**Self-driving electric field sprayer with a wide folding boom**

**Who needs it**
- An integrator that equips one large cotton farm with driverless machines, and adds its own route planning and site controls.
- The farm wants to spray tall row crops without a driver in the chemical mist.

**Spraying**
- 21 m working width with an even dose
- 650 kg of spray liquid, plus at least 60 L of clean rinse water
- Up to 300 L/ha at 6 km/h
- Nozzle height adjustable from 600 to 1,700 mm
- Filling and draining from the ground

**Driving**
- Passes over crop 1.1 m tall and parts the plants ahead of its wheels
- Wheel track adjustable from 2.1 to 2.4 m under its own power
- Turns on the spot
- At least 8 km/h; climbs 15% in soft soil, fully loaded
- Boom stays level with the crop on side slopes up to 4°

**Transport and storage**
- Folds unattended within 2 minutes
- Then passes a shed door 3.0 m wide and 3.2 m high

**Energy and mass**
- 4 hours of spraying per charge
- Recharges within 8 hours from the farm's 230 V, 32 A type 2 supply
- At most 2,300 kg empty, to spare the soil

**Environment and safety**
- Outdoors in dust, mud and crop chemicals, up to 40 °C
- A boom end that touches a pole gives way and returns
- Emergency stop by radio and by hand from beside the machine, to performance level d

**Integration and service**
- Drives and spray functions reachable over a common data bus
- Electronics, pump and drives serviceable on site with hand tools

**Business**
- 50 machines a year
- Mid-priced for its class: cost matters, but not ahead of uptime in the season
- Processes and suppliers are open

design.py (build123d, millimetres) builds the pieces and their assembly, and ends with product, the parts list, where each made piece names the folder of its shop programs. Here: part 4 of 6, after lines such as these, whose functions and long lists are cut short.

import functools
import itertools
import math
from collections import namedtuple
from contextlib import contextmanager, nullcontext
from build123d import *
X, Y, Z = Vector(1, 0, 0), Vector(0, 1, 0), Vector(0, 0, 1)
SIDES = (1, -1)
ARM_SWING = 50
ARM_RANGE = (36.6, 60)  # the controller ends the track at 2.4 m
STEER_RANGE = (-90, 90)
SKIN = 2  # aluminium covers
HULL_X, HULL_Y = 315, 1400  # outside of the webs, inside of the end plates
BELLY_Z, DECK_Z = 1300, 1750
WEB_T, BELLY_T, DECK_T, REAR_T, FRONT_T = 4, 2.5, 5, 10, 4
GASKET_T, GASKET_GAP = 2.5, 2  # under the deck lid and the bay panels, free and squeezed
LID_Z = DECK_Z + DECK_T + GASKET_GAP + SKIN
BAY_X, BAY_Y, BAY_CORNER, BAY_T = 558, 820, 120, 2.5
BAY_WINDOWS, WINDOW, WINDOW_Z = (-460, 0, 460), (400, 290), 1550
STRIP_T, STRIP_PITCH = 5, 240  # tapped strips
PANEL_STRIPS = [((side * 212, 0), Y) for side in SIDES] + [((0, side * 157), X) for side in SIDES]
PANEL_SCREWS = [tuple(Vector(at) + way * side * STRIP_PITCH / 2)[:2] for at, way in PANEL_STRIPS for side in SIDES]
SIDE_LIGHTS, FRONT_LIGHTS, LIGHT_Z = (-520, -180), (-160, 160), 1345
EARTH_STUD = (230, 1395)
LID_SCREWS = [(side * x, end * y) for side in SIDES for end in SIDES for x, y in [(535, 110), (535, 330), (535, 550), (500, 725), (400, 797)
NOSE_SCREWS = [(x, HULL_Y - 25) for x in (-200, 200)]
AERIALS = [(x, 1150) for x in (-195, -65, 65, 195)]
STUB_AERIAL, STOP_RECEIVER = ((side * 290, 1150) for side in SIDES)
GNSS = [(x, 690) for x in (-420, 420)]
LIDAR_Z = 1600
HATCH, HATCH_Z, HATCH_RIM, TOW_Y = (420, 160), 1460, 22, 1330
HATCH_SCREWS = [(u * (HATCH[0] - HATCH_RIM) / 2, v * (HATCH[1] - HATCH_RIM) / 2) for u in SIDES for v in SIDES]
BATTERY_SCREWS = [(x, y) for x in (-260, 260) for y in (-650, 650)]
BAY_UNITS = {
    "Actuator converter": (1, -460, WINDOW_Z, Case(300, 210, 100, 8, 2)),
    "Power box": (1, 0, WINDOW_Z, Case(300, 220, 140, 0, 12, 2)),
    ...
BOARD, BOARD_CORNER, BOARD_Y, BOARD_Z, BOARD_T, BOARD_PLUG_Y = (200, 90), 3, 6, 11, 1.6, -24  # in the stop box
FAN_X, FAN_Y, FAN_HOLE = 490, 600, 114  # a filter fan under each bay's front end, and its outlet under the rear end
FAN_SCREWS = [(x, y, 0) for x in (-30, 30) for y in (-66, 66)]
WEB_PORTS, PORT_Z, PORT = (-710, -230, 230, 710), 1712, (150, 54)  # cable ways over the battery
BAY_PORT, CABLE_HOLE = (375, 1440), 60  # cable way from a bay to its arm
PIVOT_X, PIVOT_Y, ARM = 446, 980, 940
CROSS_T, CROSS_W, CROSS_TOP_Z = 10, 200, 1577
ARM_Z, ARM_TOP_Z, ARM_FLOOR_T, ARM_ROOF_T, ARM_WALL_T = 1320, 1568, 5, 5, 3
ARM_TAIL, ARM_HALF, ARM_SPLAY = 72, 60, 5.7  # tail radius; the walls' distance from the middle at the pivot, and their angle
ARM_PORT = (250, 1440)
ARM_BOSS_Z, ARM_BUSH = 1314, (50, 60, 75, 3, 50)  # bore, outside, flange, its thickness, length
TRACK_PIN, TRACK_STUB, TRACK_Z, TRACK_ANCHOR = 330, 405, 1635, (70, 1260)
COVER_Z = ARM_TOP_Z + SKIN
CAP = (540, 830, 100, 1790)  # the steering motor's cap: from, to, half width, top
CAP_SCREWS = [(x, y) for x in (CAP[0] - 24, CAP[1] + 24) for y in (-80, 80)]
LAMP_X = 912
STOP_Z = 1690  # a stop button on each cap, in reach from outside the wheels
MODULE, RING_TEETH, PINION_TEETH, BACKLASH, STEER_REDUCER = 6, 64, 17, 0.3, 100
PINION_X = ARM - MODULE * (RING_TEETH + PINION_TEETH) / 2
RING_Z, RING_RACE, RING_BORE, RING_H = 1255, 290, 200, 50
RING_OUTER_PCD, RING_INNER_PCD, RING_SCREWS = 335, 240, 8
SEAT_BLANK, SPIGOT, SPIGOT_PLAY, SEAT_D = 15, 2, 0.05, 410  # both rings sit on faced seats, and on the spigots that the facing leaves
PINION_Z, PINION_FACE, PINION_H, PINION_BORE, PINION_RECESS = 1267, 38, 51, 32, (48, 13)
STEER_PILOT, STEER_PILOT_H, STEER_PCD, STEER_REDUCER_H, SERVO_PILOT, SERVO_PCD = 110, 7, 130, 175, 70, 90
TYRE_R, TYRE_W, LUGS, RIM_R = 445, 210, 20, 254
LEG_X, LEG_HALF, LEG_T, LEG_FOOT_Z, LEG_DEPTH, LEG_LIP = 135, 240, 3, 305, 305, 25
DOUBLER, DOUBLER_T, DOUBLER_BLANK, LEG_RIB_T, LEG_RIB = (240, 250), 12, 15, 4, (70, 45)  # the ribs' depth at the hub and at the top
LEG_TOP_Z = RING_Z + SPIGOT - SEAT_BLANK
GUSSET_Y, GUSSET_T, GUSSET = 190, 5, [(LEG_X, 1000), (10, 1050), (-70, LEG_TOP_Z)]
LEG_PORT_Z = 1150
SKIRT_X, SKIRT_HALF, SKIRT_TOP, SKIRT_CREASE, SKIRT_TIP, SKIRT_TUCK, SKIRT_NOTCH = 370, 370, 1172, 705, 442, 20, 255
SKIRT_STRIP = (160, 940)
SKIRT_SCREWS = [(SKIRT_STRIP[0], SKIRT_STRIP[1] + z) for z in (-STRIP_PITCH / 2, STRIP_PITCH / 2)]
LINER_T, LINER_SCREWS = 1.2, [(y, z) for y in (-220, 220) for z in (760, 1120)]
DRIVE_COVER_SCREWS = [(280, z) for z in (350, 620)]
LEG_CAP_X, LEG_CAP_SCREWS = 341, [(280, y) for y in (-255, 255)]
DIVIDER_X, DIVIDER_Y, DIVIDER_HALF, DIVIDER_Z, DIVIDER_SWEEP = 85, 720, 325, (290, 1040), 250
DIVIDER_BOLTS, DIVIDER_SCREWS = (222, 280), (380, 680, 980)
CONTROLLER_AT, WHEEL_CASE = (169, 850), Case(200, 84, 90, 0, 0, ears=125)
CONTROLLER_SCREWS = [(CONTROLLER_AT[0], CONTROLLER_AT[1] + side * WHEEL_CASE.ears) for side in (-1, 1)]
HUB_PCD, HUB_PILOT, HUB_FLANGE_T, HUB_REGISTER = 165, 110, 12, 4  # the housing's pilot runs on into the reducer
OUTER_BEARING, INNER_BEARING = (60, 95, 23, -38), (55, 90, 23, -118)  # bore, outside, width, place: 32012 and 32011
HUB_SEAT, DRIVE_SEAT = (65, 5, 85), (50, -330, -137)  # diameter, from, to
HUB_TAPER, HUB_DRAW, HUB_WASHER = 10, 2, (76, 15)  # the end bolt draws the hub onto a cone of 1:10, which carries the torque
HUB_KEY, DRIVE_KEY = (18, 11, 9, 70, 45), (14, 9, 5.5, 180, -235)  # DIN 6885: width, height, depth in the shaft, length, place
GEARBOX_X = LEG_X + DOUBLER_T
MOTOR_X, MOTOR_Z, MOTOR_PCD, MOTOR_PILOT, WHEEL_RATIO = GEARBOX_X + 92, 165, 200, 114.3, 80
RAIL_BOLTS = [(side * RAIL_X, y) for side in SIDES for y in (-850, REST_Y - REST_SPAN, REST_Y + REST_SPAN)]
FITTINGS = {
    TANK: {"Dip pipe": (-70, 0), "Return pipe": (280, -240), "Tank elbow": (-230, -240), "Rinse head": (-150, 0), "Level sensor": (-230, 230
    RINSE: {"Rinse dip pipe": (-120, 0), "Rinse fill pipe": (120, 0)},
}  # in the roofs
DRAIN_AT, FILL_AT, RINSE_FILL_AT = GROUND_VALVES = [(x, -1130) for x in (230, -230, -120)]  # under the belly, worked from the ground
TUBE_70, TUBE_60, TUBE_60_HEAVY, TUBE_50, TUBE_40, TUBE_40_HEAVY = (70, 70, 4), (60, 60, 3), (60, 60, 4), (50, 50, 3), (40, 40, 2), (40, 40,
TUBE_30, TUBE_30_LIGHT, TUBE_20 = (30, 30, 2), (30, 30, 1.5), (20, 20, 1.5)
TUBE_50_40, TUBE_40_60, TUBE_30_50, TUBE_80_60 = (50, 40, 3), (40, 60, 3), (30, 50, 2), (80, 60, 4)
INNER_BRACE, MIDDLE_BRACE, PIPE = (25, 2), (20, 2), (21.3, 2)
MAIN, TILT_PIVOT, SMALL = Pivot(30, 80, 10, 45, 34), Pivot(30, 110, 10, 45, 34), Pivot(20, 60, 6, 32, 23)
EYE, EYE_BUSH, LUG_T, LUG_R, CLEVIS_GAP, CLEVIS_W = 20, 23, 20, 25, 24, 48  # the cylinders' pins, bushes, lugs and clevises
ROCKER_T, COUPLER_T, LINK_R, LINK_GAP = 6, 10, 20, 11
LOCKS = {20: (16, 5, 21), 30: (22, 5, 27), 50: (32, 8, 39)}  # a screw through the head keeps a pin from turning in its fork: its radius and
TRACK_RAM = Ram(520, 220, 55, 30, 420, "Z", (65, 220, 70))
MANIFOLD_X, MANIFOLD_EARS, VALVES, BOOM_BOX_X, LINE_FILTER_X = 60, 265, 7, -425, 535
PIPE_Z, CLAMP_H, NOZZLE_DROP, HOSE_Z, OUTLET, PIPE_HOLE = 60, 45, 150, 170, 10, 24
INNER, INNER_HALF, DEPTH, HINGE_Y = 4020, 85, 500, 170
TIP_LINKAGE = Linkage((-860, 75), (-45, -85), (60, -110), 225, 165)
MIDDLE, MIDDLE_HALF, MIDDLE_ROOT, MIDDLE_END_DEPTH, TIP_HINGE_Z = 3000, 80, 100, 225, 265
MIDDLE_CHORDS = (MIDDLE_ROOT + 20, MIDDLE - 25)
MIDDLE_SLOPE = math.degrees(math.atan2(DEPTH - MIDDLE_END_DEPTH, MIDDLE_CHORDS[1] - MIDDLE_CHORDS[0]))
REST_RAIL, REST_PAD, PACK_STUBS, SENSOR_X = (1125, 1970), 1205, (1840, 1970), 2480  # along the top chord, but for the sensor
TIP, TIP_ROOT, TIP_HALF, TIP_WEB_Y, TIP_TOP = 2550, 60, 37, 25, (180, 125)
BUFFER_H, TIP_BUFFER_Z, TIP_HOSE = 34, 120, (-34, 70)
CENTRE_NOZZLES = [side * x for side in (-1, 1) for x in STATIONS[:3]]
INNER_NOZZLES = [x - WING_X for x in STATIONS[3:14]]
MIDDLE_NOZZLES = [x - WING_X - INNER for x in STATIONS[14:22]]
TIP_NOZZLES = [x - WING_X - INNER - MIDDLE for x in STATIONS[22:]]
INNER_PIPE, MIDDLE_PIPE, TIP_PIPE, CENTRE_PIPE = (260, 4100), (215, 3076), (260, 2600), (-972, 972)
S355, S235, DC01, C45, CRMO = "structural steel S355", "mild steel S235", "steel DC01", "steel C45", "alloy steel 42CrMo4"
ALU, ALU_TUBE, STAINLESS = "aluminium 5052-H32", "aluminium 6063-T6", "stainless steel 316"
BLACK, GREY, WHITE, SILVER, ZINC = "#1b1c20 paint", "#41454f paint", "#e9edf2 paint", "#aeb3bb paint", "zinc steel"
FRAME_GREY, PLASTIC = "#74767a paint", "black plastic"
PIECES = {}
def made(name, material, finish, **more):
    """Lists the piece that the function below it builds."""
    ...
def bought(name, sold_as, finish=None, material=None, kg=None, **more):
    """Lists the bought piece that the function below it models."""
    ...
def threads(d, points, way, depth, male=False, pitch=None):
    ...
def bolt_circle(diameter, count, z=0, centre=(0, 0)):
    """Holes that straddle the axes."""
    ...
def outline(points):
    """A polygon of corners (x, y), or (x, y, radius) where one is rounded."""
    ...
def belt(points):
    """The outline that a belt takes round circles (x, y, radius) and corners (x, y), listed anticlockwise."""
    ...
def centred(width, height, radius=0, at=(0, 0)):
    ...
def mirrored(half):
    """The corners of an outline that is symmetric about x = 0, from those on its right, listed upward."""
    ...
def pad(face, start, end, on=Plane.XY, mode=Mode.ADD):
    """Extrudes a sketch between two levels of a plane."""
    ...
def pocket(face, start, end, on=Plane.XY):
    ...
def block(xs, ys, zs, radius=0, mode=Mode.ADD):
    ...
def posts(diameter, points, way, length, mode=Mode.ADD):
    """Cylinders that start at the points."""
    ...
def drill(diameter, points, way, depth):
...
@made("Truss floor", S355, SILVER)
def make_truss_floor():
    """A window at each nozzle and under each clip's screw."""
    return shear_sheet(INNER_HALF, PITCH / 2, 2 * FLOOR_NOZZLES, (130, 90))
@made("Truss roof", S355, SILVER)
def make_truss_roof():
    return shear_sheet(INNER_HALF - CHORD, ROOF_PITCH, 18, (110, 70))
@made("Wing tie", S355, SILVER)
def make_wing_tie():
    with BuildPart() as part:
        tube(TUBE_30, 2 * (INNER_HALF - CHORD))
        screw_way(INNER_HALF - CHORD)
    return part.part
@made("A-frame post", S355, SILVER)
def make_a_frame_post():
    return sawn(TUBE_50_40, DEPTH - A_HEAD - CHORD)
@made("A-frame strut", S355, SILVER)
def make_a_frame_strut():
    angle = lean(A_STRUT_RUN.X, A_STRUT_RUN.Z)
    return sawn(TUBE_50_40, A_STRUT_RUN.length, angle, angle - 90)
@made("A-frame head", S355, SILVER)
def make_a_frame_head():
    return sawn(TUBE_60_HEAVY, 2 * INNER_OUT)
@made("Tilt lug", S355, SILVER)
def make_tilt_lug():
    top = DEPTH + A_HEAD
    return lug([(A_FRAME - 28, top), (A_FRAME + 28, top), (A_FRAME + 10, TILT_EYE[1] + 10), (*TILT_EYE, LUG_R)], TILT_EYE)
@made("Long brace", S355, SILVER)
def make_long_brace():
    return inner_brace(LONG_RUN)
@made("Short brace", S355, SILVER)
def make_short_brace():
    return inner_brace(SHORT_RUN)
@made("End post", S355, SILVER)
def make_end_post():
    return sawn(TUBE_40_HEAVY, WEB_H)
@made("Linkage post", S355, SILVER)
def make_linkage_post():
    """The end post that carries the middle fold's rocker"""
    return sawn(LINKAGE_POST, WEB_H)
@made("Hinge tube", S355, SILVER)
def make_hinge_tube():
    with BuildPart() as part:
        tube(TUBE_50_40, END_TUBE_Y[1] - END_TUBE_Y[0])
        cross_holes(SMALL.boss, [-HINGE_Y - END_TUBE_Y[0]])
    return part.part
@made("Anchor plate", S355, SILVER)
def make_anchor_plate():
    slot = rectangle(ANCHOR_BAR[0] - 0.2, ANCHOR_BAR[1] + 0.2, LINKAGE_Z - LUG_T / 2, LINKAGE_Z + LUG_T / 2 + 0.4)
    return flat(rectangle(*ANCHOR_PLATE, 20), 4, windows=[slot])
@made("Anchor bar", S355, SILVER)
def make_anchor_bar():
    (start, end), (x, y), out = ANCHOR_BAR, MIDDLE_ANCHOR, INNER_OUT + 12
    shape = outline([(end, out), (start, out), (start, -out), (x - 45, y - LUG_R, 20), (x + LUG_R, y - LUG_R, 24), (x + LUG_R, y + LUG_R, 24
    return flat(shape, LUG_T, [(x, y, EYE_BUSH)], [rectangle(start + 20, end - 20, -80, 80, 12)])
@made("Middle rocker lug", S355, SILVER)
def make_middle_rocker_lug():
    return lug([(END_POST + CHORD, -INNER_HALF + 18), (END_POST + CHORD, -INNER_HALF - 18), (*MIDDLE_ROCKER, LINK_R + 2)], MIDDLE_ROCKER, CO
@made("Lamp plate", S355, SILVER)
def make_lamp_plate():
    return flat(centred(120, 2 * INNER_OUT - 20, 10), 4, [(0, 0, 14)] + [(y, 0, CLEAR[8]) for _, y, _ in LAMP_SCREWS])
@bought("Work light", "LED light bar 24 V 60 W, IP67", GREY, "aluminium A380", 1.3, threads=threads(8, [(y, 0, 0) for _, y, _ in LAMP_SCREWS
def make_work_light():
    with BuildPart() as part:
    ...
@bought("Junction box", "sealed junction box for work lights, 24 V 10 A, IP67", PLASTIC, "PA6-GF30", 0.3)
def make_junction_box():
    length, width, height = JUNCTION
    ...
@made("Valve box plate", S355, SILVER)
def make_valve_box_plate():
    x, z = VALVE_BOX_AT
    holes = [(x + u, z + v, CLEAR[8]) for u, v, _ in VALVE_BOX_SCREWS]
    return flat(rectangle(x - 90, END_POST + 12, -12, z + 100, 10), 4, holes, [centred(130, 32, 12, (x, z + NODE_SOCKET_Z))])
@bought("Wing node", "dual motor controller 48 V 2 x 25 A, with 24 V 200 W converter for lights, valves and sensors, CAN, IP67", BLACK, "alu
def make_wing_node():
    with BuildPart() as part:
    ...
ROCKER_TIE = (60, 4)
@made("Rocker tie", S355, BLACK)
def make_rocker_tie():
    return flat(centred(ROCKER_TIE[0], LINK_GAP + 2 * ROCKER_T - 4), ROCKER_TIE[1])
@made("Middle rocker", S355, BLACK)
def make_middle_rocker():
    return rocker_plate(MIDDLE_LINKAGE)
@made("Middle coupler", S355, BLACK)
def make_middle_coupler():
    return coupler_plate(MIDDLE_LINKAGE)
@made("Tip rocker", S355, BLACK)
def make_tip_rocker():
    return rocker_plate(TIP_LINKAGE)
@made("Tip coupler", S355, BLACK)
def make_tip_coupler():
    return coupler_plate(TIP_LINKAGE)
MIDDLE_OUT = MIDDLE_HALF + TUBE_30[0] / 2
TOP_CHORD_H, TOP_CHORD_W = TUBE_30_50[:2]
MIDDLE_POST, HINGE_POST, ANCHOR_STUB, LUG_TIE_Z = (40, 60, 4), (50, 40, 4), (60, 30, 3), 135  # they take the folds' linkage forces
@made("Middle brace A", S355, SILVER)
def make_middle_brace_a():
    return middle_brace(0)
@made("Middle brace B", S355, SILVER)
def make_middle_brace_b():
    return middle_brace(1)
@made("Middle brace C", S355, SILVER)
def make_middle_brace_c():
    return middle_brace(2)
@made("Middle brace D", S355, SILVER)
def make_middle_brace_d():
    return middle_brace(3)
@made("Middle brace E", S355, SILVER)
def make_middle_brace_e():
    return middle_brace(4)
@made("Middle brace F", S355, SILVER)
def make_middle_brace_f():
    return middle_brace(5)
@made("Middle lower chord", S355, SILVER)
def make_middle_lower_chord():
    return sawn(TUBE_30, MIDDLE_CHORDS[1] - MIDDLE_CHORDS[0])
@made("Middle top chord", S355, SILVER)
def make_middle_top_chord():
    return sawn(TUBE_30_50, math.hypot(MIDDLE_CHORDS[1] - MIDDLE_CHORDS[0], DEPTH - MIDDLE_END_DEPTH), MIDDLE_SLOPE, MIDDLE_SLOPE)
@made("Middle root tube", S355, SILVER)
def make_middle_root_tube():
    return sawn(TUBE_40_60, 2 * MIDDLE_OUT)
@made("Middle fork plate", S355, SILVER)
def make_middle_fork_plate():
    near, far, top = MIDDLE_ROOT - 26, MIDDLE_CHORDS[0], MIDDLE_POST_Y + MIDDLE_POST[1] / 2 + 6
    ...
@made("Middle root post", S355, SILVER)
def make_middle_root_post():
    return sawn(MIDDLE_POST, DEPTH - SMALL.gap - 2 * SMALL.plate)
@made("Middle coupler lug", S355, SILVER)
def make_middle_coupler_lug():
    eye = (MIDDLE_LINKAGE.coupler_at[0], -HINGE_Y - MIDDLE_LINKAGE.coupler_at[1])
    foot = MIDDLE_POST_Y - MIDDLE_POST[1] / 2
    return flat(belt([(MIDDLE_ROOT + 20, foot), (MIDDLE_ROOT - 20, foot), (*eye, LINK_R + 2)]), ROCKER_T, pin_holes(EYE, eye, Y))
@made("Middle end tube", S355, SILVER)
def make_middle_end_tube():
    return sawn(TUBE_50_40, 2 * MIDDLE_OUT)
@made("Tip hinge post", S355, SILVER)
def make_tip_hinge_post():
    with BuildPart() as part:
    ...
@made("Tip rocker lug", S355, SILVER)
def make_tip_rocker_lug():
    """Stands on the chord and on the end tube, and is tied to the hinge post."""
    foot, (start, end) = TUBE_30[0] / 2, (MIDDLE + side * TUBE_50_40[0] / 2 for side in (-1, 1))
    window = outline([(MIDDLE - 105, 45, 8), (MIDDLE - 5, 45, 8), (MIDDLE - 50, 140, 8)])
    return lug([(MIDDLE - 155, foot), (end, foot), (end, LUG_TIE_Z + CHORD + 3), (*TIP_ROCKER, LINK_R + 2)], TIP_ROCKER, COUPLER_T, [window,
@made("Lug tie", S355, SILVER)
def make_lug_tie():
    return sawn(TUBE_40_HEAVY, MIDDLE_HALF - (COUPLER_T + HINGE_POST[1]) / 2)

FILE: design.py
def pack_stub(section):
    with BuildPart() as part:
        tube(section, 80)
        screw_way(MIDDLE_HALF - TOP_CHORD_W / 2)
    return part.part


@made("Pack stub", S355, SILVER)
def make_pack_stub():
    return pack_stub(TUBE_30)


@made("Anchor stub", S355, SILVER)
def make_anchor_stub():
    return pack_stub(ANCHOR_STUB)


TIP_ANCHOR = Vector(MIDDLE + TIP_LINKAGE.anchor[0] - MIDDLE_CHORDS[0], TIP_HINGE_Z + TIP_LINKAGE.anchor[1] - DEPTH).rotate(Axis.Z, MIDDLE_SLOPE)  # along the top chord


@made("Tip anchor lug", S355, SILVER)
def make_tip_anchor_lug():
    eye, foot = (TIP_ANCHOR.X, TIP_ANCHOR.Y), PACK_STUBS[1] + ANCHOR_STUB[0] / 2
    return lug([(foot, 15), (foot, -15), (*eye, LUG_R)], eye)


PACK_SCREWS = [(x - sum(PACK_STUBS) / 2, 0, 0) for x in PACK_STUBS]


@bought("Tip power pack", "hydraulic power pack 48 V 400 W, 160 bar, reversible, with junction for 24 V sensors and valve", BLACK, "aluminium 6061-T6", 4, threads=threads(8, PACK_SCREWS, -Z, 22))
def make_tip_power_pack():
    with BuildPart() as part:
        block((-85, 85), (-22, 22), (-30, 0), 6)
        posts(84, [(-30, 0, -58)], X, 190)
        posts(62, [(-150, 0, -58)], X, 120)
        drill(8, PACK_SCREWS, -Z, 22)
    return part.part


@made("Rest rail", S355, SILVER)
def make_rest_rail():
    with BuildPart() as part:
        tube((*TUBE_50_40[:2], 4), REST_RAIL[1] - REST_RAIL[0])
        drill(8, [(0, 0, REST_PAD - REST_RAIL[0])], X, 30)
    return part.part


@bought("Buffer", "rubber buffer 40x34 with M8 stud", "black rubber", "rubber NR", 0.07, threads=threads(8, [(0, 0, 0)], -Z, 10, True))
def make_buffer():
    with BuildPart() as part:
        turned([(0, 0), (20, 0), (20, 6), (17, BUFFER_H, 4), (0, BUFFER_H)])
        shank(8, 10)
    return part.part


@bought("Rest block", "rubber buffer 120x40x34 with M8 stud", "black rubber", "rubber NR", 0.2, threads=threads(8, [(0, 0, 0)], -Z, 10, True))
def make_rest_block():
    with BuildPart() as part:
        pad(outline(mirrored([(60, 0), (60, BUFFER_H, 6)])), -20, 20, Plane.XZ)
        shank(8, 10)
    return part.part


@made("Sensor plate", S355, SILVER)
def make_sensor_plate():
    return flat(centred(50, 2 * MIDDLE_HALF + 10, 8), 4, [(0, 38, 18.5)])


@bought("Height sensor", "ultrasonic distance sensor M18x1, 24 V, 100 to 2000 mm", PLASTIC, "PBT-GF30", 0.08, threads=threads(18, [(0, 0, 0)], -Z, 45, True, 1))
def make_height_sensor():
    with BuildPart() as part:
        shank(18, 45)
        pad(hexagon(24), 0, 8)
        posts(14, [(0, 0, 8)], Z, 22)
    return part.part


@bought("Sensor nut", "panel nut M18x1 with locking teeth", "brass", "brass C360", threads=threads(18, [(0, 0, 0)], Z, 5, pitch=1))
def make_sensor_nut():
    return panel_nut(18, 24)


# ---------------------------------------------------------------- tip section

TIP_PLATE_T, TIP_WEB_T, TIP_END_T = 6, 2, 3
TIP_START = TIP_ROOT + TIP_PLATE_T
TIP_CHORD_START = TIP_START + TUBE_40_HEAVY[0]
TIP_FOOT_Y = (-MIDDLE_OUT, TIP_HALF + 13)
TIP_SLOPE = lean(TIP_TOP[0] - TIP_TOP[1], TIP - TIP_START)
HOOP = (10, 90, 70, 22)  # rod, reach, width, bend radius


@made("Tip root plate", S355, SILVER)
def make_tip_root_plate():
    top = TIP_HINGE_Z + 22
    shape = outline([(-62, -26, 6), (TIP_FOOT_Y[1], -26, 6), (TIP_FOOT_Y[1], 200), (42, top, 6), (-42, top, 6), (-42, 138), (-62, 118)])
    y, z = TIP_HOSE  # the window takes the hose, a lead, and the end of the middle section's pipe
    corners = [(y - 18, z - 25), (-18, z - 25), (-18, PIPE_Z - 30), (18, PIPE_Z - 30), (18, PIPE_Z + 20), (y + 18, PIPE_Z + 20), (y + 18, z + 40), (y - 18, z + 40)]
    return flat(shape, TIP_PLATE_T, [(0, TIP_BUFFER_Z, 8)], [outline([(*p, 6) for p in corners])])


@made("Tip fork plate", S355, SILVER)
def make_tip_fork_plate():
    return flat(belt([(0, 0, 24), (TIP_ROOT, -60), (TIP_ROOT, 16)]), SMALL.plate, pin_holes(SMALL.pin))


@made("Tip foot tube", S355, SILVER)
def make_tip_foot_tube():
    return sawn(TUBE_40_HEAVY, TIP_FOOT_Y[1] - TIP_FOOT_Y[0])


@made("Tip coupler lug", S355, SILVER)
def make_tip_coupler_lug():
    eye = (TIP_LINKAGE.coupler_at[0], TIP_HINGE_Z + TIP_LINKAGE.coupler_at[1])
    return flat(belt([(TIP_START, CHORD), (TIP_CHORD_START, CHORD), (*eye, LINK_R + 2)]), ROCKER_T, pin_holes(EYE, eye, -Y))


@made("Tip lower chord", S355, SILVER)
def make_tip_lower_chord():
    return sawn(TUBE_20, TIP - TIP_CHORD_START)


@made("Tip top chord", S355, SILVER)
def make_tip_top_chord():
    return sawn(TUBE_30_LIGHT, math.hypot(TIP - TIP_START, TIP_TOP[0] - TIP_TOP[1]), TIP_SLOPE, TIP_SLOPE)


@made("Tip web", S355, SILVER)
def make_tip_web():
    def top(x):
        return TIP_TOP[0] - (x - TIP_START) * math.tan(math.radians(TIP_SLOPE))

    shape = outline([(TIP_CHORD_START, -15), (TIP, -15), (TIP, top(TIP) + 8), (TIP_START, top(TIP_START) + 8), (TIP_START, CHORD), (TIP_CHORD_START, CHORD)])
    slots = [centred(110, 44, 21, (x, 46)) for x in range(190, TIP - 80, 210)]
    lights = [centred(74, 30, 6, (x, top(x) - 36)) for k, x in enumerate(range(430, 2250, 105)) if k % 5 != 4]
    return flat(shape, TIP_WEB_T, windows=slots + lights)


@made("Tip tie", S355, SILVER)
def make_tip_tie():
    reach = TIP_HALF - TUBE_20[0] / 2
    with BuildPart() as part:
        tube(TUBE_30, reach + TIP_WEB_Y)
        screw_way(reach)
    return part.part


@made("Tip end plate", S355, SILVER)
def make_tip_end_plate():
    return flat(outline([(-52, -60, 8), (52, -60, 8), (52, TIP_TOP[1] + 20, 8), (-20, TIP_TOP[1] + 20, 8), (-52, 30)]), TIP_END_T, [(0, PIPE_Z, PIPE_HOLE)])


@made("Guard hoop", S235, SILVER)
def make_guard_hoop():
    d, reach, width, radius = HOOP
    with BuildPart() as part:
        with BuildLine(Plane.XZ):
            FilletPolyline((-width / 2, 0), (-width / 2, reach), (width / 2, reach), (width / 2, 0), radius=radius)
        with BuildSketch(Plane((-width / 2, 0, 0))):
            Circle(d / 2)
        sweep()
    return part.part


# ---------------------------------------------------------------- spray line


def spray_pipe(ends, nozzles, inlet=None):
    """Half-inch pipe, with an outlet toward +X at each nozzle."""
    with BuildPart() as part:
        tube(PIPE, ends[1] - ends[0])
        drill(OUTLET, [(0, 0, x - ends[0]) for x in nozzles], X, PIPE[0])
        if inlet:
            drill(OUTLET, [(0, 0, inlet - ends[0])], -X, PIPE[0])
    return part.part

@made("Inner spray pipe", STAINLESS, STAINLESS)
def make_inner_spray_pipe():
    return spray_pipe(INNER_PIPE, INNER_NOZZLES)


@made("Middle spray pipe", STAINLESS, STAINLESS)
def make_middle_spray_pipe():
    return spray_pipe(MIDDLE_PIPE, MIDDLE_NOZZLES)


@made("Tip spray pipe", STAINLESS, STAINLESS)
def make_tip_spray_pipe():
    return spray_pipe(TIP_PIPE, TIP_NOZZLES)


@made("Centre spray pipe", STAINLESS, STAINLESS)
def make_centre_spray_pipe():
    return spray_pipe(CENTRE_PIPE, CENTRE_NOZZLES, MANIFOLD_X)


def saddle(width):
    """A clip round the pipe, open at the top."""
    posts(34, [(-width / 2, 0, 0)], X, width)
    drill(PIPE[0], [(-50, 0, 0)], X, 100)
    pocket(centred(100, PIPE[0] - 1), 0, 20)


@bought("Nozzle", "snap-on nozzle body for half-inch pipe, with drip stop, cap and flat fan tip", PLASTIC, "acetal (POM)", 0.09)
def make_nozzle():
    with BuildPart() as part:
        turned([(0, 0), (12, 0), (12, -62), (7, -66), (7, -122), (13, -124), (13, -144), (5, -NOZZLE_DROP), (0, -NOZZLE_DROP)])
        posts(28, [(0, 0, -32)], -Y, 26)
        saddle(26)
        posts(OUTLET - 0.2, [(0, 0, -14)], Z, 5)
        drill(5, [(0, 0, 0)], -Z, NOZZLE_DROP)
    return part.part


SADDLE_TAIL = 50


@bought("Inlet saddle", "snap-on inlet saddle for half-inch pipe, 16 mm hose", PLASTIC, "acetal (POM)", 0.04)
def make_inlet_saddle():
    with BuildPart() as part:
        posts(18, [(0, 0, 0)], -Z, SADDLE_TAIL)
        saddle(26)
        drill(OUTLET, [(0, 0, 0)], -Z, SADDLE_TAIL)
    return part.part


CLAMP_THREAD = threads(8, [(0, 0, -CLAMP_H)], Z, 20)


@bought("Pipe clip", "pipe clip for half-inch pipe, M8 foot", PLASTIC, "PA6", 0.03, threads=CLAMP_THREAD)
def make_pipe_clip():
    with BuildPart() as part:
        block((-12, 12), (-12, 12), (-CLAMP_H, 0), 4)
        saddle(24)
        drill(8, [(0, 0, -CLAMP_H)], Z, 20)
    return part.part


@bought("Hose stanchion", "pipe clip for half-inch pipe with hose saddle, M8 foot", PLASTIC, "PA6", 0.09, threads=CLAMP_THREAD)
def make_hose_stanchion():
    top = HOSE_Z - PIPE_Z - 13
    with BuildPart() as part:
        block((-12, 12), (-12, 12), (-CLAMP_H, 0), 4)
        saddle(24)
        for side in SIDES:
            pad(centred(24, 5, at=(0, side * 14.5)), 0, top)
        block((-12, 12), (-26, 26), (top - 6, top))
        drill(8, [(0, 0, -CLAMP_H)], Z, 20)
    return part.part


SOCKET = 20


def pipe_socket():
    ring(PIPE[0], 28, -SOCKET, 0)


@bought("Pipe cap", "press-fit end cap for half-inch pipe, EPDM seal", STAINLESS, STAINLESS)
def make_pipe_cap():
    with BuildPart() as part:
        pipe_socket()
        posts(28, [(0, 0, 0)], Z, 3)
    return part.part


BARB = 38


@bought("Hose barb", "press-fit hose barb for half-inch pipe, 16 mm hose, EPDM seal", STAINLESS, STAINLESS)
def make_hose_barb():
    with BuildPart() as part:
        pipe_socket()
        turned([(6, 0), (14, 0), (14, 5), (8, 5), (8, BARB - 8), (9, BARB - 8), (7.5, BARB), (6, BARB)])
    return part.part


ELBOW = (18, 45)  # from the pipe's end to the tail, and the tail's length


@bought("Hose elbow", "press-fit elbow for half-inch pipe, 16 mm hose, EPDM seal", STAINLESS, STAINLESS)
def make_hose_elbow():
    with BuildPart() as part:
        pipe_socket()
        posts(28, [(0, 0, 0)], Z, ELBOW[0] + 12)
        posts(16, [(0, 0, ELBOW[0])], X, ELBOW[1])
        drill(14, [(0, 0, 0)], Z, ELBOW[0] + 8)
        drill(12, [(0, 0, ELBOW[0])], X, ELBOW[1])
    return part.part


@bought("End nozzle", "press-fit boundary nozzle for half-inch pipe, with solenoid valve 24 V 8 W", PLASTIC, "acetal (POM)", 0.08)
def make_end_nozzle():
    aim = Vector(1, 0, 1).normalized()
    with BuildPart() as part:
        pipe_socket()
        posts(28, [(0, 0, 0)], Z, 45)
        posts(14, [(0, 0, 30)], aim, 80)
        posts(24, [Vector(0, 0, 30) + aim * 80], aim, 22)
        drill(12, [(0, 0, 0)], Z, 35)
        drill(5, [(0, 0, 30)], aim, 110)
    return part.part

# ---------------------------------------------------------------- placing, joining and the order of assembly

PLACES = {name: [] for name in PIECES}
BODIES, JOINS, JOINTS, LOOPS, COUPLES, DRIVES, TOOLS, CABLES, WHEELS = {"hull": []}, [], [], [], [], [], [], [], []
ORDER = [[]]
HAND, END = {1: "right", -1: "left"}, {1: "front", -1: "rear"}


class Frame:
    """Axes on a body. Those of the left side are a mirror image."""

    def __init__(self, body, origin=(0, 0, 0), axes=(X, Y, Z)):
        self.body, self.origin, self.axes = body, Vector(origin), axes
        self.hand = round(axes[0].cross(axes[1]).dot(axes[2]))

    def way(self, v):
        v = Vector(v)
        return self.axes[0] * v.X + self.axes[1] * v.Y + self.axes[2] * v.Z

    def point(self, p=(0, 0, 0)):
        return self.origin + self.way(p)

    def moved(self, to=(0, 0, 0), about=Z, angle=0, body=None):
        return Frame(body or self.body, self.point(to), [self.way(v.rotate(Axis((0, 0, 0), about), angle)) for v in (X, Y, Z)])

    def aimed(self, to, x, z, body=None):
        return Frame(body or self.body, self.point(to), [self.way(v) for v in (x, z.cross(x), z)])

    def side(self, side):
        return Frame(self.body, self.origin, [self.axes[0] * side, *self.axes[1:]])


def numbers(v):
    return [round(c, 12) for c in v]


def step(copies, f, way, travel=300):
    """way: where the copies come from, or a list of moves from their place outward."""
    how = {"path": [numbers(f.way(move)) for move in way]} if isinstance(way, list) else {"from": numbers(f.way(way).normalized()), "travel": travel}
    ORDER[-1].append({"put": copies, **how})


def place(piece, f, at=(0, 0, 0), z=Z, x=None, lying=False, **joins):
    """One copy, with its z and x axes along the given ones. On the left side it is mirrored in its own XZ plane, a lying plate in its XY plane."""
    x = x or (X if abs(z.X) < 0.99 else Y)
    PLACES[piece].append(Plane(f.point(at), x_dir=f.way(x), z_dir=f.way(z) * (f.hand if lying else 1)).location)
    copy = f"{piece}-{len(PLACES[piece])}"
    BODIES.setdefault(f.body, []).append(copy)
    for kind, others in joins.items():
        JOINS.extend([copy, other, kind] for other in ([others] if isinstance(others, str) else others))
    return copy


def put(piece, f, at=(0, 0, 0), z=Z, x=None, way=None, travel=300, lying=False, **joins):
    """Places a copy, or one at each point of a list, as one step; it comes from its +z unless told otherwise."""
    copies = [place(piece, f, p, z, x, lying, **joins) for p in (at if isinstance(at, list) else [at])]
    step(copies, f, way or z, travel)
    return copies if isinstance(at, list) else copies[0]


FLAT, UPRIGHT, ACROSS = (Z, X), (-Y, X), (X, Y)  # a plate's sketch lies in the frame's XY, XZ or YZ plane


def lay(piece, f, at=(0, 0, 0), plane=FLAT, way=Z, travel=300, **joins):
    return put(piece, f, at, *plane, way, travel, True, **joins)


def screws(piece, f, points, out):
    return put(piece, f, list(points), out, travel=140)


@contextmanager
def group(name, f, way, travel=600):
    """What is put inside is built aside, and goes in as one."""
    ORDER.append([])
    yield
    steps = ORDER.pop()
    ORDER[-1].append({"group": name, "steps": steps})
    step(["@" + name], f, way, travel)


def hinge(name, on, f, axis, span=None, at=(0, 0, 0)):
    joint = {"name": name, "type": "hinge", "on": on.body, "moves": f.body, "at": numbers(f.point(at)), "axis": numbers(f.way(axis) * f.hand)}
    JOINTS.append(joint | ({"range": numbers(span)} if span else {}))


def close(a, b, at, axis):
    LOOPS.append({"between": [a.body, b.body], "at": numbers(a.point(at)), "axis": numbers(a.way(axis))})


def from_pose(span, pose):
    return span[0] - pose, span[1] - pose


def drive(joint, by, rated, peak, speed):
    DRIVES.append({"joint": joint, "by": list(by), "rated": rated, "peak": peak, "speed": speed, "brake": True})


def pinned(piece, f, at, out, lock=None, then=None):
    """A pin about the point, with its head toward out, its circlip and its screw, which lies toward lock; then: its further way out."""
    d, grip = GRIPS[piece]
    copy = put(piece, f, Vector(at) + out * grip / 2, out, lock, then and [out * (grip + 20), then], grip + 20)
    put(f"Circlip {d}", f, Vector(at) - out * (grip / 2 + clip_play(piece) + 0.05), out, way=-out, travel=15, snap=copy)
    if lock:
        radius, thread, _ = LOCKS[d]
        put("Cover screw" if thread == 5 else "Cap screw M8x12", f, Vector(at) + out * (grip / 2 + PIN_HEAD) + lock * radius, out, travel=30)


def bossed(piece, f, at, axis, to):
    """Welds a boss in. Gives what its bushes need to know."""
    return put(piece, f, at, axis, travel=120, weld=to), piece, f, Vector(at), axis


def bushed(copy, piece, f, at, axis):
    for side in SIDES:
        put("Hinge bush" if BOSSES[piece][0] is SMALL else "Main bush", f, at + axis * side * boss_length(piece) / 2, axis * side, travel=50, press=copy)


def eyed(lug_copy, f, at, axis, piece="Eye bush"):
    put(piece, f, at, axis, travel=25, press=lug_copy)


def local(f, point):
    return Vector([(point - f.origin).dot(axis) for axis in f.axes])


def cylinder(name, piece, ram, on, foot, to, head, across, way, pins=None):
    """A cylinder from a pin on one body to a pin on another; across is the axis of its pins. Gives its two copies and the barrel's axes."""
    reach = local(on, to.point(head)) - Vector(foot)
    along = reach.normalized()
    up = across if ram.pin == "Z" else along.cross(across)
    case = on.aimed(foot, along, up, f"{name} barrel")
    rod = case.moved((reach.length, 0, 0), body=f"{name} rod")
    copies = [place(piece, case), place(f"{piece} rod", rod)]
    with group(case.body, case, way) if ram.springs else nullcontext():
        step(copies, case, way)
        for at, out in gas_ports(ram):
            put("Accumulator", case, at, out, travel=15)
    axis = Z if ram.pin == "Z" else Y
    for f in (case, rod):
        pinned("Clevis pin", f, (0, 0, 0), pins or axis)
    hinge(f"{name} swing", on, case, axis, (-90, 90))
    JOINTS.append({"name": f"{name} stroke", "type": "slide", "on": case.body, "moves": rod.body, "at": numbers(case.point()), "axis": numbers(case.way(X)), "range": numbers(from_pose((ram.closed, ram.closed + ram.stroke), reach.length))})
    close(rod, to, (0, 0, 0), axis)
    return copies, case


def folding_links(name, kind, ram, linkage, fixed, folded, angle):
    """Rocker pair, coupler and cylinder of a fold. Both frames have the hinge as their origin and its axis as z."""
    a, b = Vector(linkage.rocker_at), Vector(linkage.coupler_at).rotate(Axis.Z, angle)
    span = b - a
    corner = math.degrees(math.acos((linkage.rocker**2 + span.length**2 - linkage.coupler**2) / (2 * linkage.rocker * span.length)))
    c = a + span.normalized().rotate(Axis.Z, corner) * linkage.rocker
    rocker = fixed.aimed(a, (c - a).normalized(), Z, f"{name} rocker")
    coupler = fixed.aimed(b, (c - b).normalized(), Z, f"{name} coupler")
    with group(coupler.body, coupler, X, 80):
        bar = lay(f"{kind} coupler", coupler)
        eyed(bar, coupler, [(x, 0, 0) for x in (0, linkage.coupler)], Z, "Link bush")
    pinned("Link pin", fixed.moved(angle=angle, body=folded.body), (*linkage.coupler_at, 0), Z, -Y)
    with group(rocker.body, rocker, [X * 45, Y * 300]):
        plates = lay(f"{kind} rocker", rocker, [(0, 0, side * (LINK_GAP + ROCKER_T) / 2) for side in SIDES])
        lay("Rocker tie", rocker, (linkage.rocker * 0.45, LINK_R + ROCKER_TIE[1] / 2, 0), UPRIGHT, Y, weld=plates)
    pinned("Link pin", rocker, (0, 0, 0), Z, X)
    hinge(f"{name} rocker", fixed, rocker, Z, (-180, 180))
    hinge(f"{name} coupler", folded, coupler, Z, (-180, 180))
    across = -Z if ram.pin == "Y" else Z * (1 if fixed.way(Z).Z > 0 else -1)
    copies, case = cylinder(name, f"{kind} cylinder", ram, fixed, (*linkage.anchor, 0), rocker, (linkage.rocker, 0, 0), across, [(Z if ram.pin == "Y" else -Y) * 120])
    LOOPS.append(LOOPS[-1] | {"between": [f"{name} rod", coupler.body]})
    return copies, case


def spray_line(piece, f, ends, nozzles, clips, clip, first="Hose barb", last="Pipe cap", way=Z):
    """A pipe along x through the frame's origin, with its clips, nozzles and end fittings. way: where the clips come from."""
    held = put(clip, f, [(x, 0, 0) for x in clips], way=way, travel=40)
    screws("Cap screw M8x20", f, [(x, 0, -CLAMP_H - TUBE_30[2]) for x in clips], -Z)
    pipe = put(piece, f, (ends[0], 0, 0), X, -Z, -X if first == "Hose elbow" else X, ends[1] + 100, clamp=held)
    put("Nozzle", f, [(x, 0, 0) for x in nozzles], Z, X * f.hand, -Z, 200, snap=pipe)
    put(first, f, (ends[0], 0, 0), -X, -Z, travel=30, crimp=pipe)
    put(last, f, (ends[1], 0, 0), X, -Z, travel=30, crimp=pipe)
    return pipe


GROUND, SIDEWAYS = Frame("hull"), [Z * 3, -Y * 300]


def on_web(name):
    side, y, z, _ = BAY_UNITS[name]
    return GROUND.aimed((side * HULL_X, y, z), Y * side, X * side)


def build_hull(f):
    """Gives the two bay walls and the deck frame."""
    belly = lay("Belly plate", f, (0, 0, BELLY_Z - BELLY_T / 2))
    ends = [f.moved(angle=turn) for turn in (0, 180)]
    lower = [lay("Cross plate", e, (0, PIVOT_Y, BELLY_Z + CROSS_T / 2), weld=belly) for e in ends]
    webs = [lay(name, f, (side * (HULL_X - WEB_T / 2), 0, 0), ACROSS, travel=600, weld=[belly, *lower]) for name, side in zip(("Hull web", "Left hull web"), SIDES)]
    lay("Tow eye", f, [(side * (HULL_X - WEB_T / 2), 0, 0) for side in SIDES], ACROSS, -Z, weld=belly)
    for side, web in zip(SIDES, webs):
        put("Weld nut M8", f, [(side * HULL_IN, *p) for p in unit_screws(side)], -X * side, weld=web)
    gussets = []
    for e, low in zip(ends, lower):
        bulkhead = lay("Bulkhead", e, (0, PIVOT_Y, 0), UPRIGHT, travel=600, weld=[low, *webs])
        upper = lay("Cross plate", e, (0, PIVOT_Y, CROSS_TOP_Z + CROSS_T / 2), way=X, travel=1100, weld=[bulkhead, *webs])
        for side in SIDES:
            gussets.append(lay("Hull gusset", e.side(side), (0, PIVOT_Y, 0), UPRIGHT, weld=[upper, webs[side * e.axes[0].X < 0]]))
    rear = lay("Rear plate", f, (0, -HULL_Y - REAR_T / 2, 0), UPRIGHT, -Y, weld=[belly, *webs])
    anchors = [lay("Track anchor", e, (0, 0, TRACK_Z), weld=webs + [rear] * (e is ends[1])) for e in ends]
    put("Front plate", f, way=Y, weld=[belly, anchors[0], *webs])
    walls = [put(name, e, way=X, weld=[belly, web]) for name, e, web in zip(("Bay wall", "Left bay wall"), ends, webs)]
    for side, wall in zip(SIDES, walls):
        for (u, v), along in PANEL_STRIPS:
            lay("Nut strip", f, [(side * (BAY_X - BAY_T - STRIP_T / 2), y + u, WINDOW_Z + v) for y in BAY_WINDOWS], (X, Y if along is Y else Z), -X * side, 100, weld=wall)
    with group("deck frame", f, Z):
        deck = lay("Deck frame", f, (0, 0, DECK_Z + DECK_T / 2), weld=webs + walls)
        put("Weld nut M10", f, [(*p, DECK_Z) for p in RAIL_BOLTS], -Z, weld=deck)

    for e, anchor in zip(ends, anchors):
        eyed(anchor, e, [(side * TRACK_ANCHOR[0], TRACK_ANCHOR[1], TRACK_Z) for side in SIDES], Z)
    put("Rear grommet", f, (0, -HULL_Y - REAR_T / 2, PORT_Z), -Y, travel=40)
    for side in SIDES:
        g = f.side(side)
        put("Port grommet", g, [(HULL_X - WEB_T / 2, y, PORT_Z) for y in WEB_PORTS], X, Y, travel=40)
        for end in SIDES:
            put("Bay grommet", g, (BAY_PORT[0], end * (BAY_Y - BAY_T / 2), BAY_PORT[1]), -Y * end, travel=40)
        screws("Cap screw M8x20", g, [(HULL_IN, *EARTH_STUD)], -X)
        put("Lock nut M8", g, (HULL_X, *EARTH_STUD), X, way=[X * 30, Vector(0, -EARTH_STUD[0], WINDOW_Z - EARTH_STUD[1]), X * 400])
    put("Main key", f, KEY_AT, KEY_OUT, Z, travel=80)
    put("Button nut", f, KEY_AT - KEY_OUT * BAY_T, -KEY_OUT, Z, travel=50)
    facet = f.side(-1).aimed(KEY_AT, Z, KEY_OUT)
    put("Charging inlet", facet, -Z * BAY_T, way=[-Z * 40, local(facet, Vector(-BAY_X + 120, BAY_WINDOWS[2], WINDOW_Z)) + Z * 40, local(facet, facet.origin - X * 400)])
    screws("Cover screw", facet, INLET_SCREWS, Z)
    under = BELLY_Z - BELLY_T
    for piece, end in (("Filter fan", 1), ("Outlet filter", -1)):
        put(piece, f, [(side * FAN_X, end * FAN_Y, under) for side in SIDES], way=-Z)
    for side in SIDES:
        put("Cover screw", f.side(side), [(FAN_X + u, end * FAN_Y + v, BELLY_Z) for end in SIDES for u, v, _ in FAN_SCREWS], way=[Z * 140, -X * 60, Z * 500])
    put("Ground valve", f, [(*p, under) for p in GROUND_VALVES], way=-Z)
    screws("Cap screw M8x12", f, [(x + u, y, BELLY_Z) for x, y in GROUND_VALVES for u, _, _ in VALVE_SCREWS], Z)
    put("Battery", f, (0, 0, BELLY_Z), travel=600)
    screws("Bolt M10x20", f, [(*p, under) for p in BATTERY_SCREWS], -Z)
    for side in SIDES:
        g = f.side(side)
        put("Hull light", g, [(BAY_X, y, LIGHT_Z) for y in SIDE_LIGHTS], X, Y)
        put("Cap screw M8x12", g, [(BAY_X - BAY_T, y + u, LIGHT_Z) for y in SIDE_LIGHTS for u, _, _ in LIGHT_SCREWS], -X, way=[-X * 100, Z * 600])
    for name in BAY_UNITS:
        put(name, on_web(name), travel=400)
    for side in SIDES:
        screws("Cap screw M8x20", f, [(side * (HULL_X + EAR_T), *p) for p in unit_screws(side)], X * side)
    box = on_web("Stop box")
    put("Stop board", box, (0, BOARD_Y, BOARD_Z))
    screws("Cap screw M3x6", box, [(*p, BOARD_Z + BOARD_T) for p in BOARD_POSTS], Z)
    put("Stop box lid", box, (0, 0, STOP_CASE.depth))
    screws("Button screw M4x8", box, [(*p, STOP_CASE.depth + SKIN) for p in BOX_SCREWS], Z)
    nose = HULL_Y + FRONT_T
    put("Hull light", f, [(x, nose, LIGHT_Z) for x in FRONT_LIGHTS], Y, -X)
    put("Lidar", f, (0, nose, LIDAR_Z - 40), Y, -X)
    inside = [(x + u, HULL_Y, LIGHT_Z) for x in FRONT_LIGHTS for u, _, _ in LIGHT_SCREWS] + [(u, HULL_Y, LIDAR_Z - 40) for u, _, _ in LIDAR_SCREWS]
    put("Cap screw M8x12", f, inside, -Y, way=[-Y * 230, Z * 600])
    lay("Front hatch", f, (0, nose + SKIN / 2, HATCH_Z), UPRIGHT, Y)
    screws("Button screw M4x8", f, [(x, nose + SKIN, HATCH_Z + z) for x, z in HATCH_SCREWS], Y)
    return walls, deck


def close_hull(f, walls, deck):
    top = DECK_Z + DECK_T
    lay("Deck gasket", f, (0, 0, top + GASKET_T / 2), glue=deck)
    put("Washer M10", f, [(*p, top) for p in RAIL_BOLTS])
    with group("deck", f, Z):
        put("Deck lid", f)
        for piece, points in (("Whip aerial", AERIALS), ("GNSS aerial", GNSS), ("Stub aerial", [STUB_AERIAL]), ("Stop receiver", [STOP_RECEIVER]), ("Deck elbow", [DRAIN_AT])):
            put(piece, f, [(*p, LID_Z) for p in points])
        screws("Lock nut M12", f, [(*p, LID_Z - SKIN) for p in DECK_STUDS], -Z)
        put("Elbow nut", f, (*DRAIN_AT, LID_Z - SKIN), -Z)
        put("Deck grommet", f, [(*p, LID_Z - SKIN / 2) for p in (FILL_AT, RINSE_FILL_AT)], travel=40)
    screws("Cover screw", f, [(*p, LID_Z) for p in LID_SCREWS], Z)
    screws("Button screw M4x8", f, [(*p, LID_Z) for p in NOSE_SCREWS], Z)
    for side, wall in zip(SIDES, walls):
        g, face = f.side(side), BAY_X + GASKET_GAP + SKIN
        lay("Panel gasket", g, [(BAY_X + GASKET_T / 2, y, WINDOW_Z) for y in BAY_WINDOWS], ACROSS, X, glue=wall)
        lay("Bay panel", g, [(face - SKIN / 2, y, WINDOW_Z) for y in BAY_WINDOWS], ACROSS, X)
        screws("Panel screw", g, [(face, y + u, WINDOW_Z + v) for y in BAY_WINDOWS for u, v in PANEL_SCREWS], X)


def build_arm(name, f, swing):
    """swing: the arm's angle to its leg. Gives the steering pinion and the parts of its motor."""
    floor = lay("Arm floor", f, (0, 0, ARM_Z + ARM_FLOOR_T / 2))
    boss = put("Arm boss", f, (0, 0, ARM_BOSS_Z + ARM_BOSS_L / 2), weld=floor)
    flanks = [f.moved((0, side * ARM_HALF, 0), Z, side * ARM_SPLAY) for side in SIDES]
    walls = [lay("Arm wall", flank, plane=UPRIGHT, weld=floor) for flank in flanks]
    for side, wall in zip(SIDES, walls):
        lay("Arm tail web", f, (0, side * (ARM_BOSS_D + TAIL_WEB) / 2, 0), ACROSS, weld=[floor, boss, wall])
    seat = put("Ring seat", f, weld=[floor, *walls])
    bulkhead = lay("Arm bulkhead", f, (ARM_BULKHEAD, 0, 0), ACROSS, weld=[seat, *walls])
    roof = lay("Arm roof", f, (0, 0, ARM_TOP_Z - ARM_ROOF_T / 2), weld=[boss, bulkhead, *walls])
    stub = put("Track stub", f, (TRACK_STUB, 0, ARM_TOP_Z), weld=roof)
    eye = lay("Track lug", f, (0, 0, TRACK_Z), weld=stub)
    put("Gear guard", f, (ARM, 0, ARM_Z), way=-Z, weld=floor)
    eyed(eye, f, (TRACK_PIN, 0, TRACK_Z), Z)
    put("Arm bush", f, (0, 0, ARM_BOSS_Z + ARM_BOSS_L), press=boss)
    put("Arm bush", f, (0, 0, ARM_BOSS_Z), -Z, press=boss)
    for side, flank in zip(SIDES, flanks):
        put("Grommet", flank, (ARM_PORT[0], 0, ARM_PORT[1]), Y * side, travel=40)

    case = f.moved((PINION_X, 0, STEER_Z))
    in_mesh = (180 + (180 + swing) * RING_TEETH) / PINION_TEETH
    shaft, rotor = case.moved(angle=in_mesh, body=f"{name} pinion"), case.moved(body=f"{name} steering rotor")
    with group(f"{name} steering drive", f, Z):
        gears = [place("Steering reducer", case), place("Steering reducer output", shaft), place("Steering reducer input", rotor)]
        step(gears, f, Z)
        motor = [place("Steering motor", case, (0, 0, STEER_REDUCER_H)), place("Steering rotor", rotor, (0, 0, STEER_REDUCER_H), clamp=gears[2])]
        step(motor, f, Z)
        screws("Cap screw M6x20", case, bolt_circle(SERVO_PCD, 4, STEER_REDUCER_H + 9), Z)
    screws("Cap screw M8x25", f, [p + Z * ARM_Z for p in STEER_SCREWS], -Z)
    low = PINION_TOP - PINION_H
    pinion = put("Steering pinion", shaft, (0, 0, low), way=-Z)
    lay("Pinion washer", shaft, (0, 0, low + PINION_RECESS[1] - 2.5), way=-Z)
    screws("Bolt M10x20", shaft, [(0, 0, low + PINION_RECESS[1] - 5)], -Z)
    put("Pinion guard", f, way=-Z)
    screws("Cover screw", f, [(*p, ARM_Z - SKIN) for p in GUARD_SCREWS], -Z)
    hinge(f"{name} pinion", f, shaft, Z)
    hinge(f"{name} steering rotor", f, rotor, Z)
    COUPLES.append({"follows": f"{name} steering rotor", "drive": f"{name} pinion", "ratio": STEER_REDUCER, "between": [gears[2], gears[1]], "unit": True})
    return pinion, motor


def close_arm(name, f):
    with group(f"{name} arm cover", f, Z):
        top = put("Arm cover top", f)
        put("Arm cheek left", f, way=Y, weld=top)
        put("Arm cheek right", f, way=-Y, weld=top)
        put("Status lamp", f, (LAMP_X, 0, COVER_Z))
        screws("Lock nut M12", f, [(LAMP_X, 0, ARM_TOP_Z)], -Z)
    with group(f"{name} motor cap", f, Z):
        wrap = put("Motor cap wrap", f)
        for side in SIDES:
            lay("Motor cap cheek", f, (0, side * (CAP[2] - SKIN / 2), 0), UPRIGHT, Y * side, weld=wrap)
        put("Stop button", f, (CAP[1], 0, STOP_Z), X, travel=80)
        put("Button nut", f, (CAP[1] - SKIN, 0, STOP_Z), -X, travel=50)
    screws("Cover screw", f, [(*p, COVER_Z + SKIN) for p in CAP_SCREWS], Z)


def build_wheel_drive(name, leg, side):
    hub = leg.aimed((0, 0, TYRE_R), Z, -X)
    wheel = hub.moved(body=f"{name} wheel")
    flange_at = hub.aimed(MOTOR_AT, -Z, X)
    rotor = flange_at.moved(body=f"{name} wheel rotor")
    with group(f"{name} hub", hub, Z):
        housing = put("Hub housing", hub)
        at = (0, 0, sum(OUTER_BEARING[2:]))
        outer = [place("Outer bearing cup", hub, at, -Z, press=housing), place("Outer bearing cone", wheel, at, -Z)]
        step(outer, hub, Z)
        put("Hub seal", hub, (0, 0, HUB_NOSE - 2), press=housing)
        axle = put("Axle", wheel, travel=450, press=outer[1])
        at = (0, 0, INNER_BEARING[3])
        step([place("Inner bearing cup", hub, at, press=housing), place("Inner bearing cone", wheel, at)], hub, -Z)
        put("Axle nut", wheel, at, way=-Z)
        for piece, seat, key in (("Hub key", HUB_SEAT, HUB_KEY), ("Drive key", DRIVE_SEAT, DRIVE_KEY)):
            put(piece, wheel, (seat[0] / 2 - key[2], 0, key[4]), X, Z, [X * 7, Z * math.copysign(20, key[4]), X * 100], press=axle)
        put("Inner hub seal", hub, (0, 0, HUB_TAIL + 1), -Z, press=housing)
    with group(f"{name} gear motor", hub, -Z):
        gears = [place("Wheel reducer", hub), place("Wheel reducer output", wheel), place("Wheel reducer input", rotor)]
        step(gears, hub, X)
        motor = [place("Wheel motor", flange_at), place("Wheel rotor", rotor, clamp=gears[2]), place("Wheel brake", flange_at), place("Wheel resolver", flange_at)]
        step(motor, hub, X)
        screws("Cap screw M12x30", hub, [p + X * 14 for p in MOTOR_SCREWS], X)
    screws("Cap screw M12x45", hub, [p + Z * (HUB_BACK + HUB_FLANGE_T) for p in HUB_SCREWS], Z)
    put("Wheel hub", wheel)
    for end, out in ((HUB_END, Z), (SLEEVE_END, -Z)):
        lay("Hub washer", wheel, Z * end + out * HUB_WASHER[1] / 2, way=out)
        screws("Bolt M16x40", wheel, [Z * end + out * HUB_WASHER[1]], out)
    hinge(f"{name} wheel", leg, wheel, Z * side)
    hinge(f"{name} wheel rotor", leg, rotor, Z)
    COUPLES.append({"follows": f"{name} wheel rotor", "drive": f"{name} wheel", "ratio": WHEEL_RATIO, "between": [gears[2], gears[1]], "unit": True})
    drive(f"{name} wheel", motor[:2], 1200, 2000, 360)
    return wheel


def build_leg(name, f, arm, forward):
    """forward: 1 where the frame's y points the way the robot drives. Gives the gear ring."""
    column = put("Leg column", f, way=X)
    put("Weld nut M8", f, [(LEG_X, *p) for p in CONTROLLER_SCREWS], -X, weld=column)
    doubler = lay("Leg doubler", f, (GEARBOX_X - DOUBLER_T / 2, 0, TYRE_R), ACROSS, X, weld=column)
    shelves = [lay("Leg shelf", f, (0, 0, z + side * LEG_RIB_T / 2), way=Z * side, weld=column) for z, side in ((HEEL_Z, -1), (TOE_Z, 1))]
    lay("Leg rib", f, [(0, side * (DOUBLER[0] + LEG_RIB_T) / 2, 0) for side in SIDES], UPRIGHT, X, weld=[column, doubler, *shelves])
    top = put("Leg top plate", f, weld=column)
    gussets = lay("Leg gusset", f, [(0, side * GUSSET_Y, 0) for side in SIDES], UPRIGHT, -X, weld=[column, top])
    put("Gusset closer", f, way=-X, weld=[column, top, *gussets])
    put("Grommet", f, (LEG_X + LEG_T / 2, 0, LEG_PORT_Z), X, travel=40)
    gear_ring = place("Slewing gear ring", f, (0, 0, RING_Z))
    step([gear_ring, place("Slewing inner ring", arm, (ARM, 0, RING_Z))], f, Z)
    screws("Cap screw M12x60", f, bolt_circle(RING_OUTER_PCD, RING_SCREWS, RING_Z + RING_SEAT), Z)
    put("Wheel controller", f, (LEG_WEB, *CONTROLLER_AT), X, Z)
    screws("Cap screw M8x20", f, [(LEG_WEB + EAR_T, *p) for p in CONTROLLER_SCREWS], X)
    with group(f"{name} liner", f, -X):
        liner = put("Leg liner", f)
        for hand in SIDES:
            lay("Nut strip", f, (SKIRT_STRIP[0], hand * (SKIRT_HALF - SKIN - LINER_T - STRIP_T / 2), SKIRT_STRIP[1]), UPRIGHT, X, weld=liner)
    screws("Button screw M4x8", f, [(LEG_X - LINER_T, *p) for p in LINER_SCREWS], -X)
    wheel = build_wheel_drive(name, f, forward)

    with group(f"{name} drive cover", f, X):
        wrap = put("Drive cover wrap", f, way=X)
        for side in SIDES:
            lay("Drive cover cheek", f, (0, side * (LEG_HALF + SKIN / 2), 0), UPRIGHT, Y * side, weld=wrap)
    for side in SIDES:
        screws("Button screw M4x8", f, [(x, side * (LEG_HALF + SKIN), z) for x, z in DRIVE_COVER_SCREWS], Y * side)
    with group(f"{name} leg cover", f, X):
        face = put("Leg cover face", f, way=X)
        put("Leg cheek left", f, way=Y, weld=face)
        put("Leg cheek right", f, way=-Y, weld=face)
    for side in SIDES:
        screws("Cover screw", f, [(x, side * SKIRT_HALF, z) for x, z in SKIRT_SCREWS], Y * side)
    put("Leg cap", f, way=X)
    screws("Cover screw", f, [(*p, RING_Z + SPIGOT + SKIN) for p in LEG_CAP_SCREWS], Z)

    ahead = Y * forward
    with group(f"{name} divider", f, ahead):
        beam = put("Divider arm", f, Vector(DIVIDER_X, 0, LEG_TOP_Z - DIVIDER_TUBE / 2) + ahead * DIVIDER_START, ahead)
        put("Divider sleeve", f, [Vector(DIVIDER_X, 0, LEG_TOP_Z) + ahead * y for y in DIVIDER_BOLTS], -Z, weld=beam)
        post = put("Divider post", f, Vector(DIVIDER_X, 0, DIVIDER_FOOT) + ahead * (DIVIDER_Y - STRIP_T - DIVIDER_TUBE / 2), Z, ahead, -Z, weld=beam)
        lay("Divider strip", f, X * DIVIDER_X + ahead * (DIVIDER_Y - STRIP_T / 2), UPRIGHT, ahead, weld=post)
        put("Crop divider", f, Vector(DIVIDER_X, 0, 0) + ahead * DIVIDER_Y, Z, X * forward, ahead)
        screws("Cover screw", f, [Vector(DIVIDER_X, 0, z) + ahead * (DIVIDER_Y + 2.5) for z in DIVIDER_SCREWS], ahead)
    screws("Bolt M10x60", f, [Vector(DIVIDER_X, 0, LEG_TOP_Z - DIVIDER_TUBE) + ahead * y for y in DIVIDER_BOLTS], -Z)

    tyre = place("Tyre", wheel, z=Z * forward)
    step([place("Rim", wheel), tyre], wheel, Z)
    screws("Wheel bolt", wheel, [p + Z * DISC_T for p in WHEEL_BOLTS], Z)
    WHEELS.append([f"{name} wheel", tyre])
    return gear_ring


def build_corner(side, end):
    name = f"{END[end]} {HAND[side]}"
    heading = 90 - side * (90 - end * ARM_SWING)
    arm = GROUND.moved((side * PIVOT_X, end * PIVOT_Y, 0), Z, heading, f"{name} arm")
    leg = GROUND.moved(arm.point((ARM, 0, 0)), Z, 90 - side * 90, f"{name} leg")
    with group(f"{name} arm", arm, X):
        pinion, motor = build_arm(name, arm, side * end * ARM_SWING)
    pinned("Arm pin", GROUND, arm.point((0, 0, (BELLY_Z + CROSS_TOP_Z + CROSS_T) / 2)), Z, Y * end)
    hinge(f"{name} track", GROUND, arm, Z * side * end, from_pose(ARM_RANGE, ARM_SWING), (0, 0, BAY_PORT[1]))
    anchor = (side * TRACK_ANCHOR[0], end * TRACK_ANCHOR[1], TRACK_Z)
    copies, case = cylinder(f"{name} track", "Track actuator", TRACK_RAM, GROUND, anchor, arm, (TRACK_PIN, 0, TRACK_Z), -Z, [Y * side * end * 60, -Z * 300], -Z)
    drive(f"{name} track", copies, 4500, 5700, 3)
    with group(f"{name} leg", leg, -Z, 120):
        gear_ring = build_leg(name, leg, arm, side)
    screws("Cap screw M12x35", arm, [p + Z * STEER_Z for p in RING_INNER_HOLES], Z)
    close_arm(name, arm)
    hinge(f"{name} steering", arm, leg, Z, STEER_RANGE, (0, 0, RING_Z + RING_H / 2))
    COUPLES.append({"follows": f"{name} pinion", "drive": f"{name} steering", "ratio": -RING_TEETH / PINION_TEETH, "between": [pinion, gear_ring]})
    drive(f"{name} steering", motor, 1000, 1300, 40)
    return arm, leg, case


def fit_tank(f, vessel, names, stops):
    """names: tank, neck, lid, strap and lining."""
    for g, stop in stops:
        put("Tank pad", g, way=-Y, travel=30, glue=stop)
    with group(names[0].lower(), f, Z, 900):
        shell = put(names[0], f)
        mouth = (vessel.mouth_x, 0, vessel.height)
        put(names[1], f, mouth, weld=shell)
        for piece, at in FITTINGS[vessel].items():
            put(piece, f, (*at, vessel.height), travel=800, weld=shell)
        if vessel.sump:
            put("Tank elbow", f, (0, 0, -vessel.sump[1]), -Z, -X, weld=shell)
        put(names[2], f, mouth)
    for k, y in enumerate(vessel.straps):
        with group(f"{names[3].lower()} {k + 1}", f, Z, 900):
            band = put(names[3], f, (0, y, 0))
            put(names[4], f, (0, y, 0), way=-Z, travel=900, glue=band)
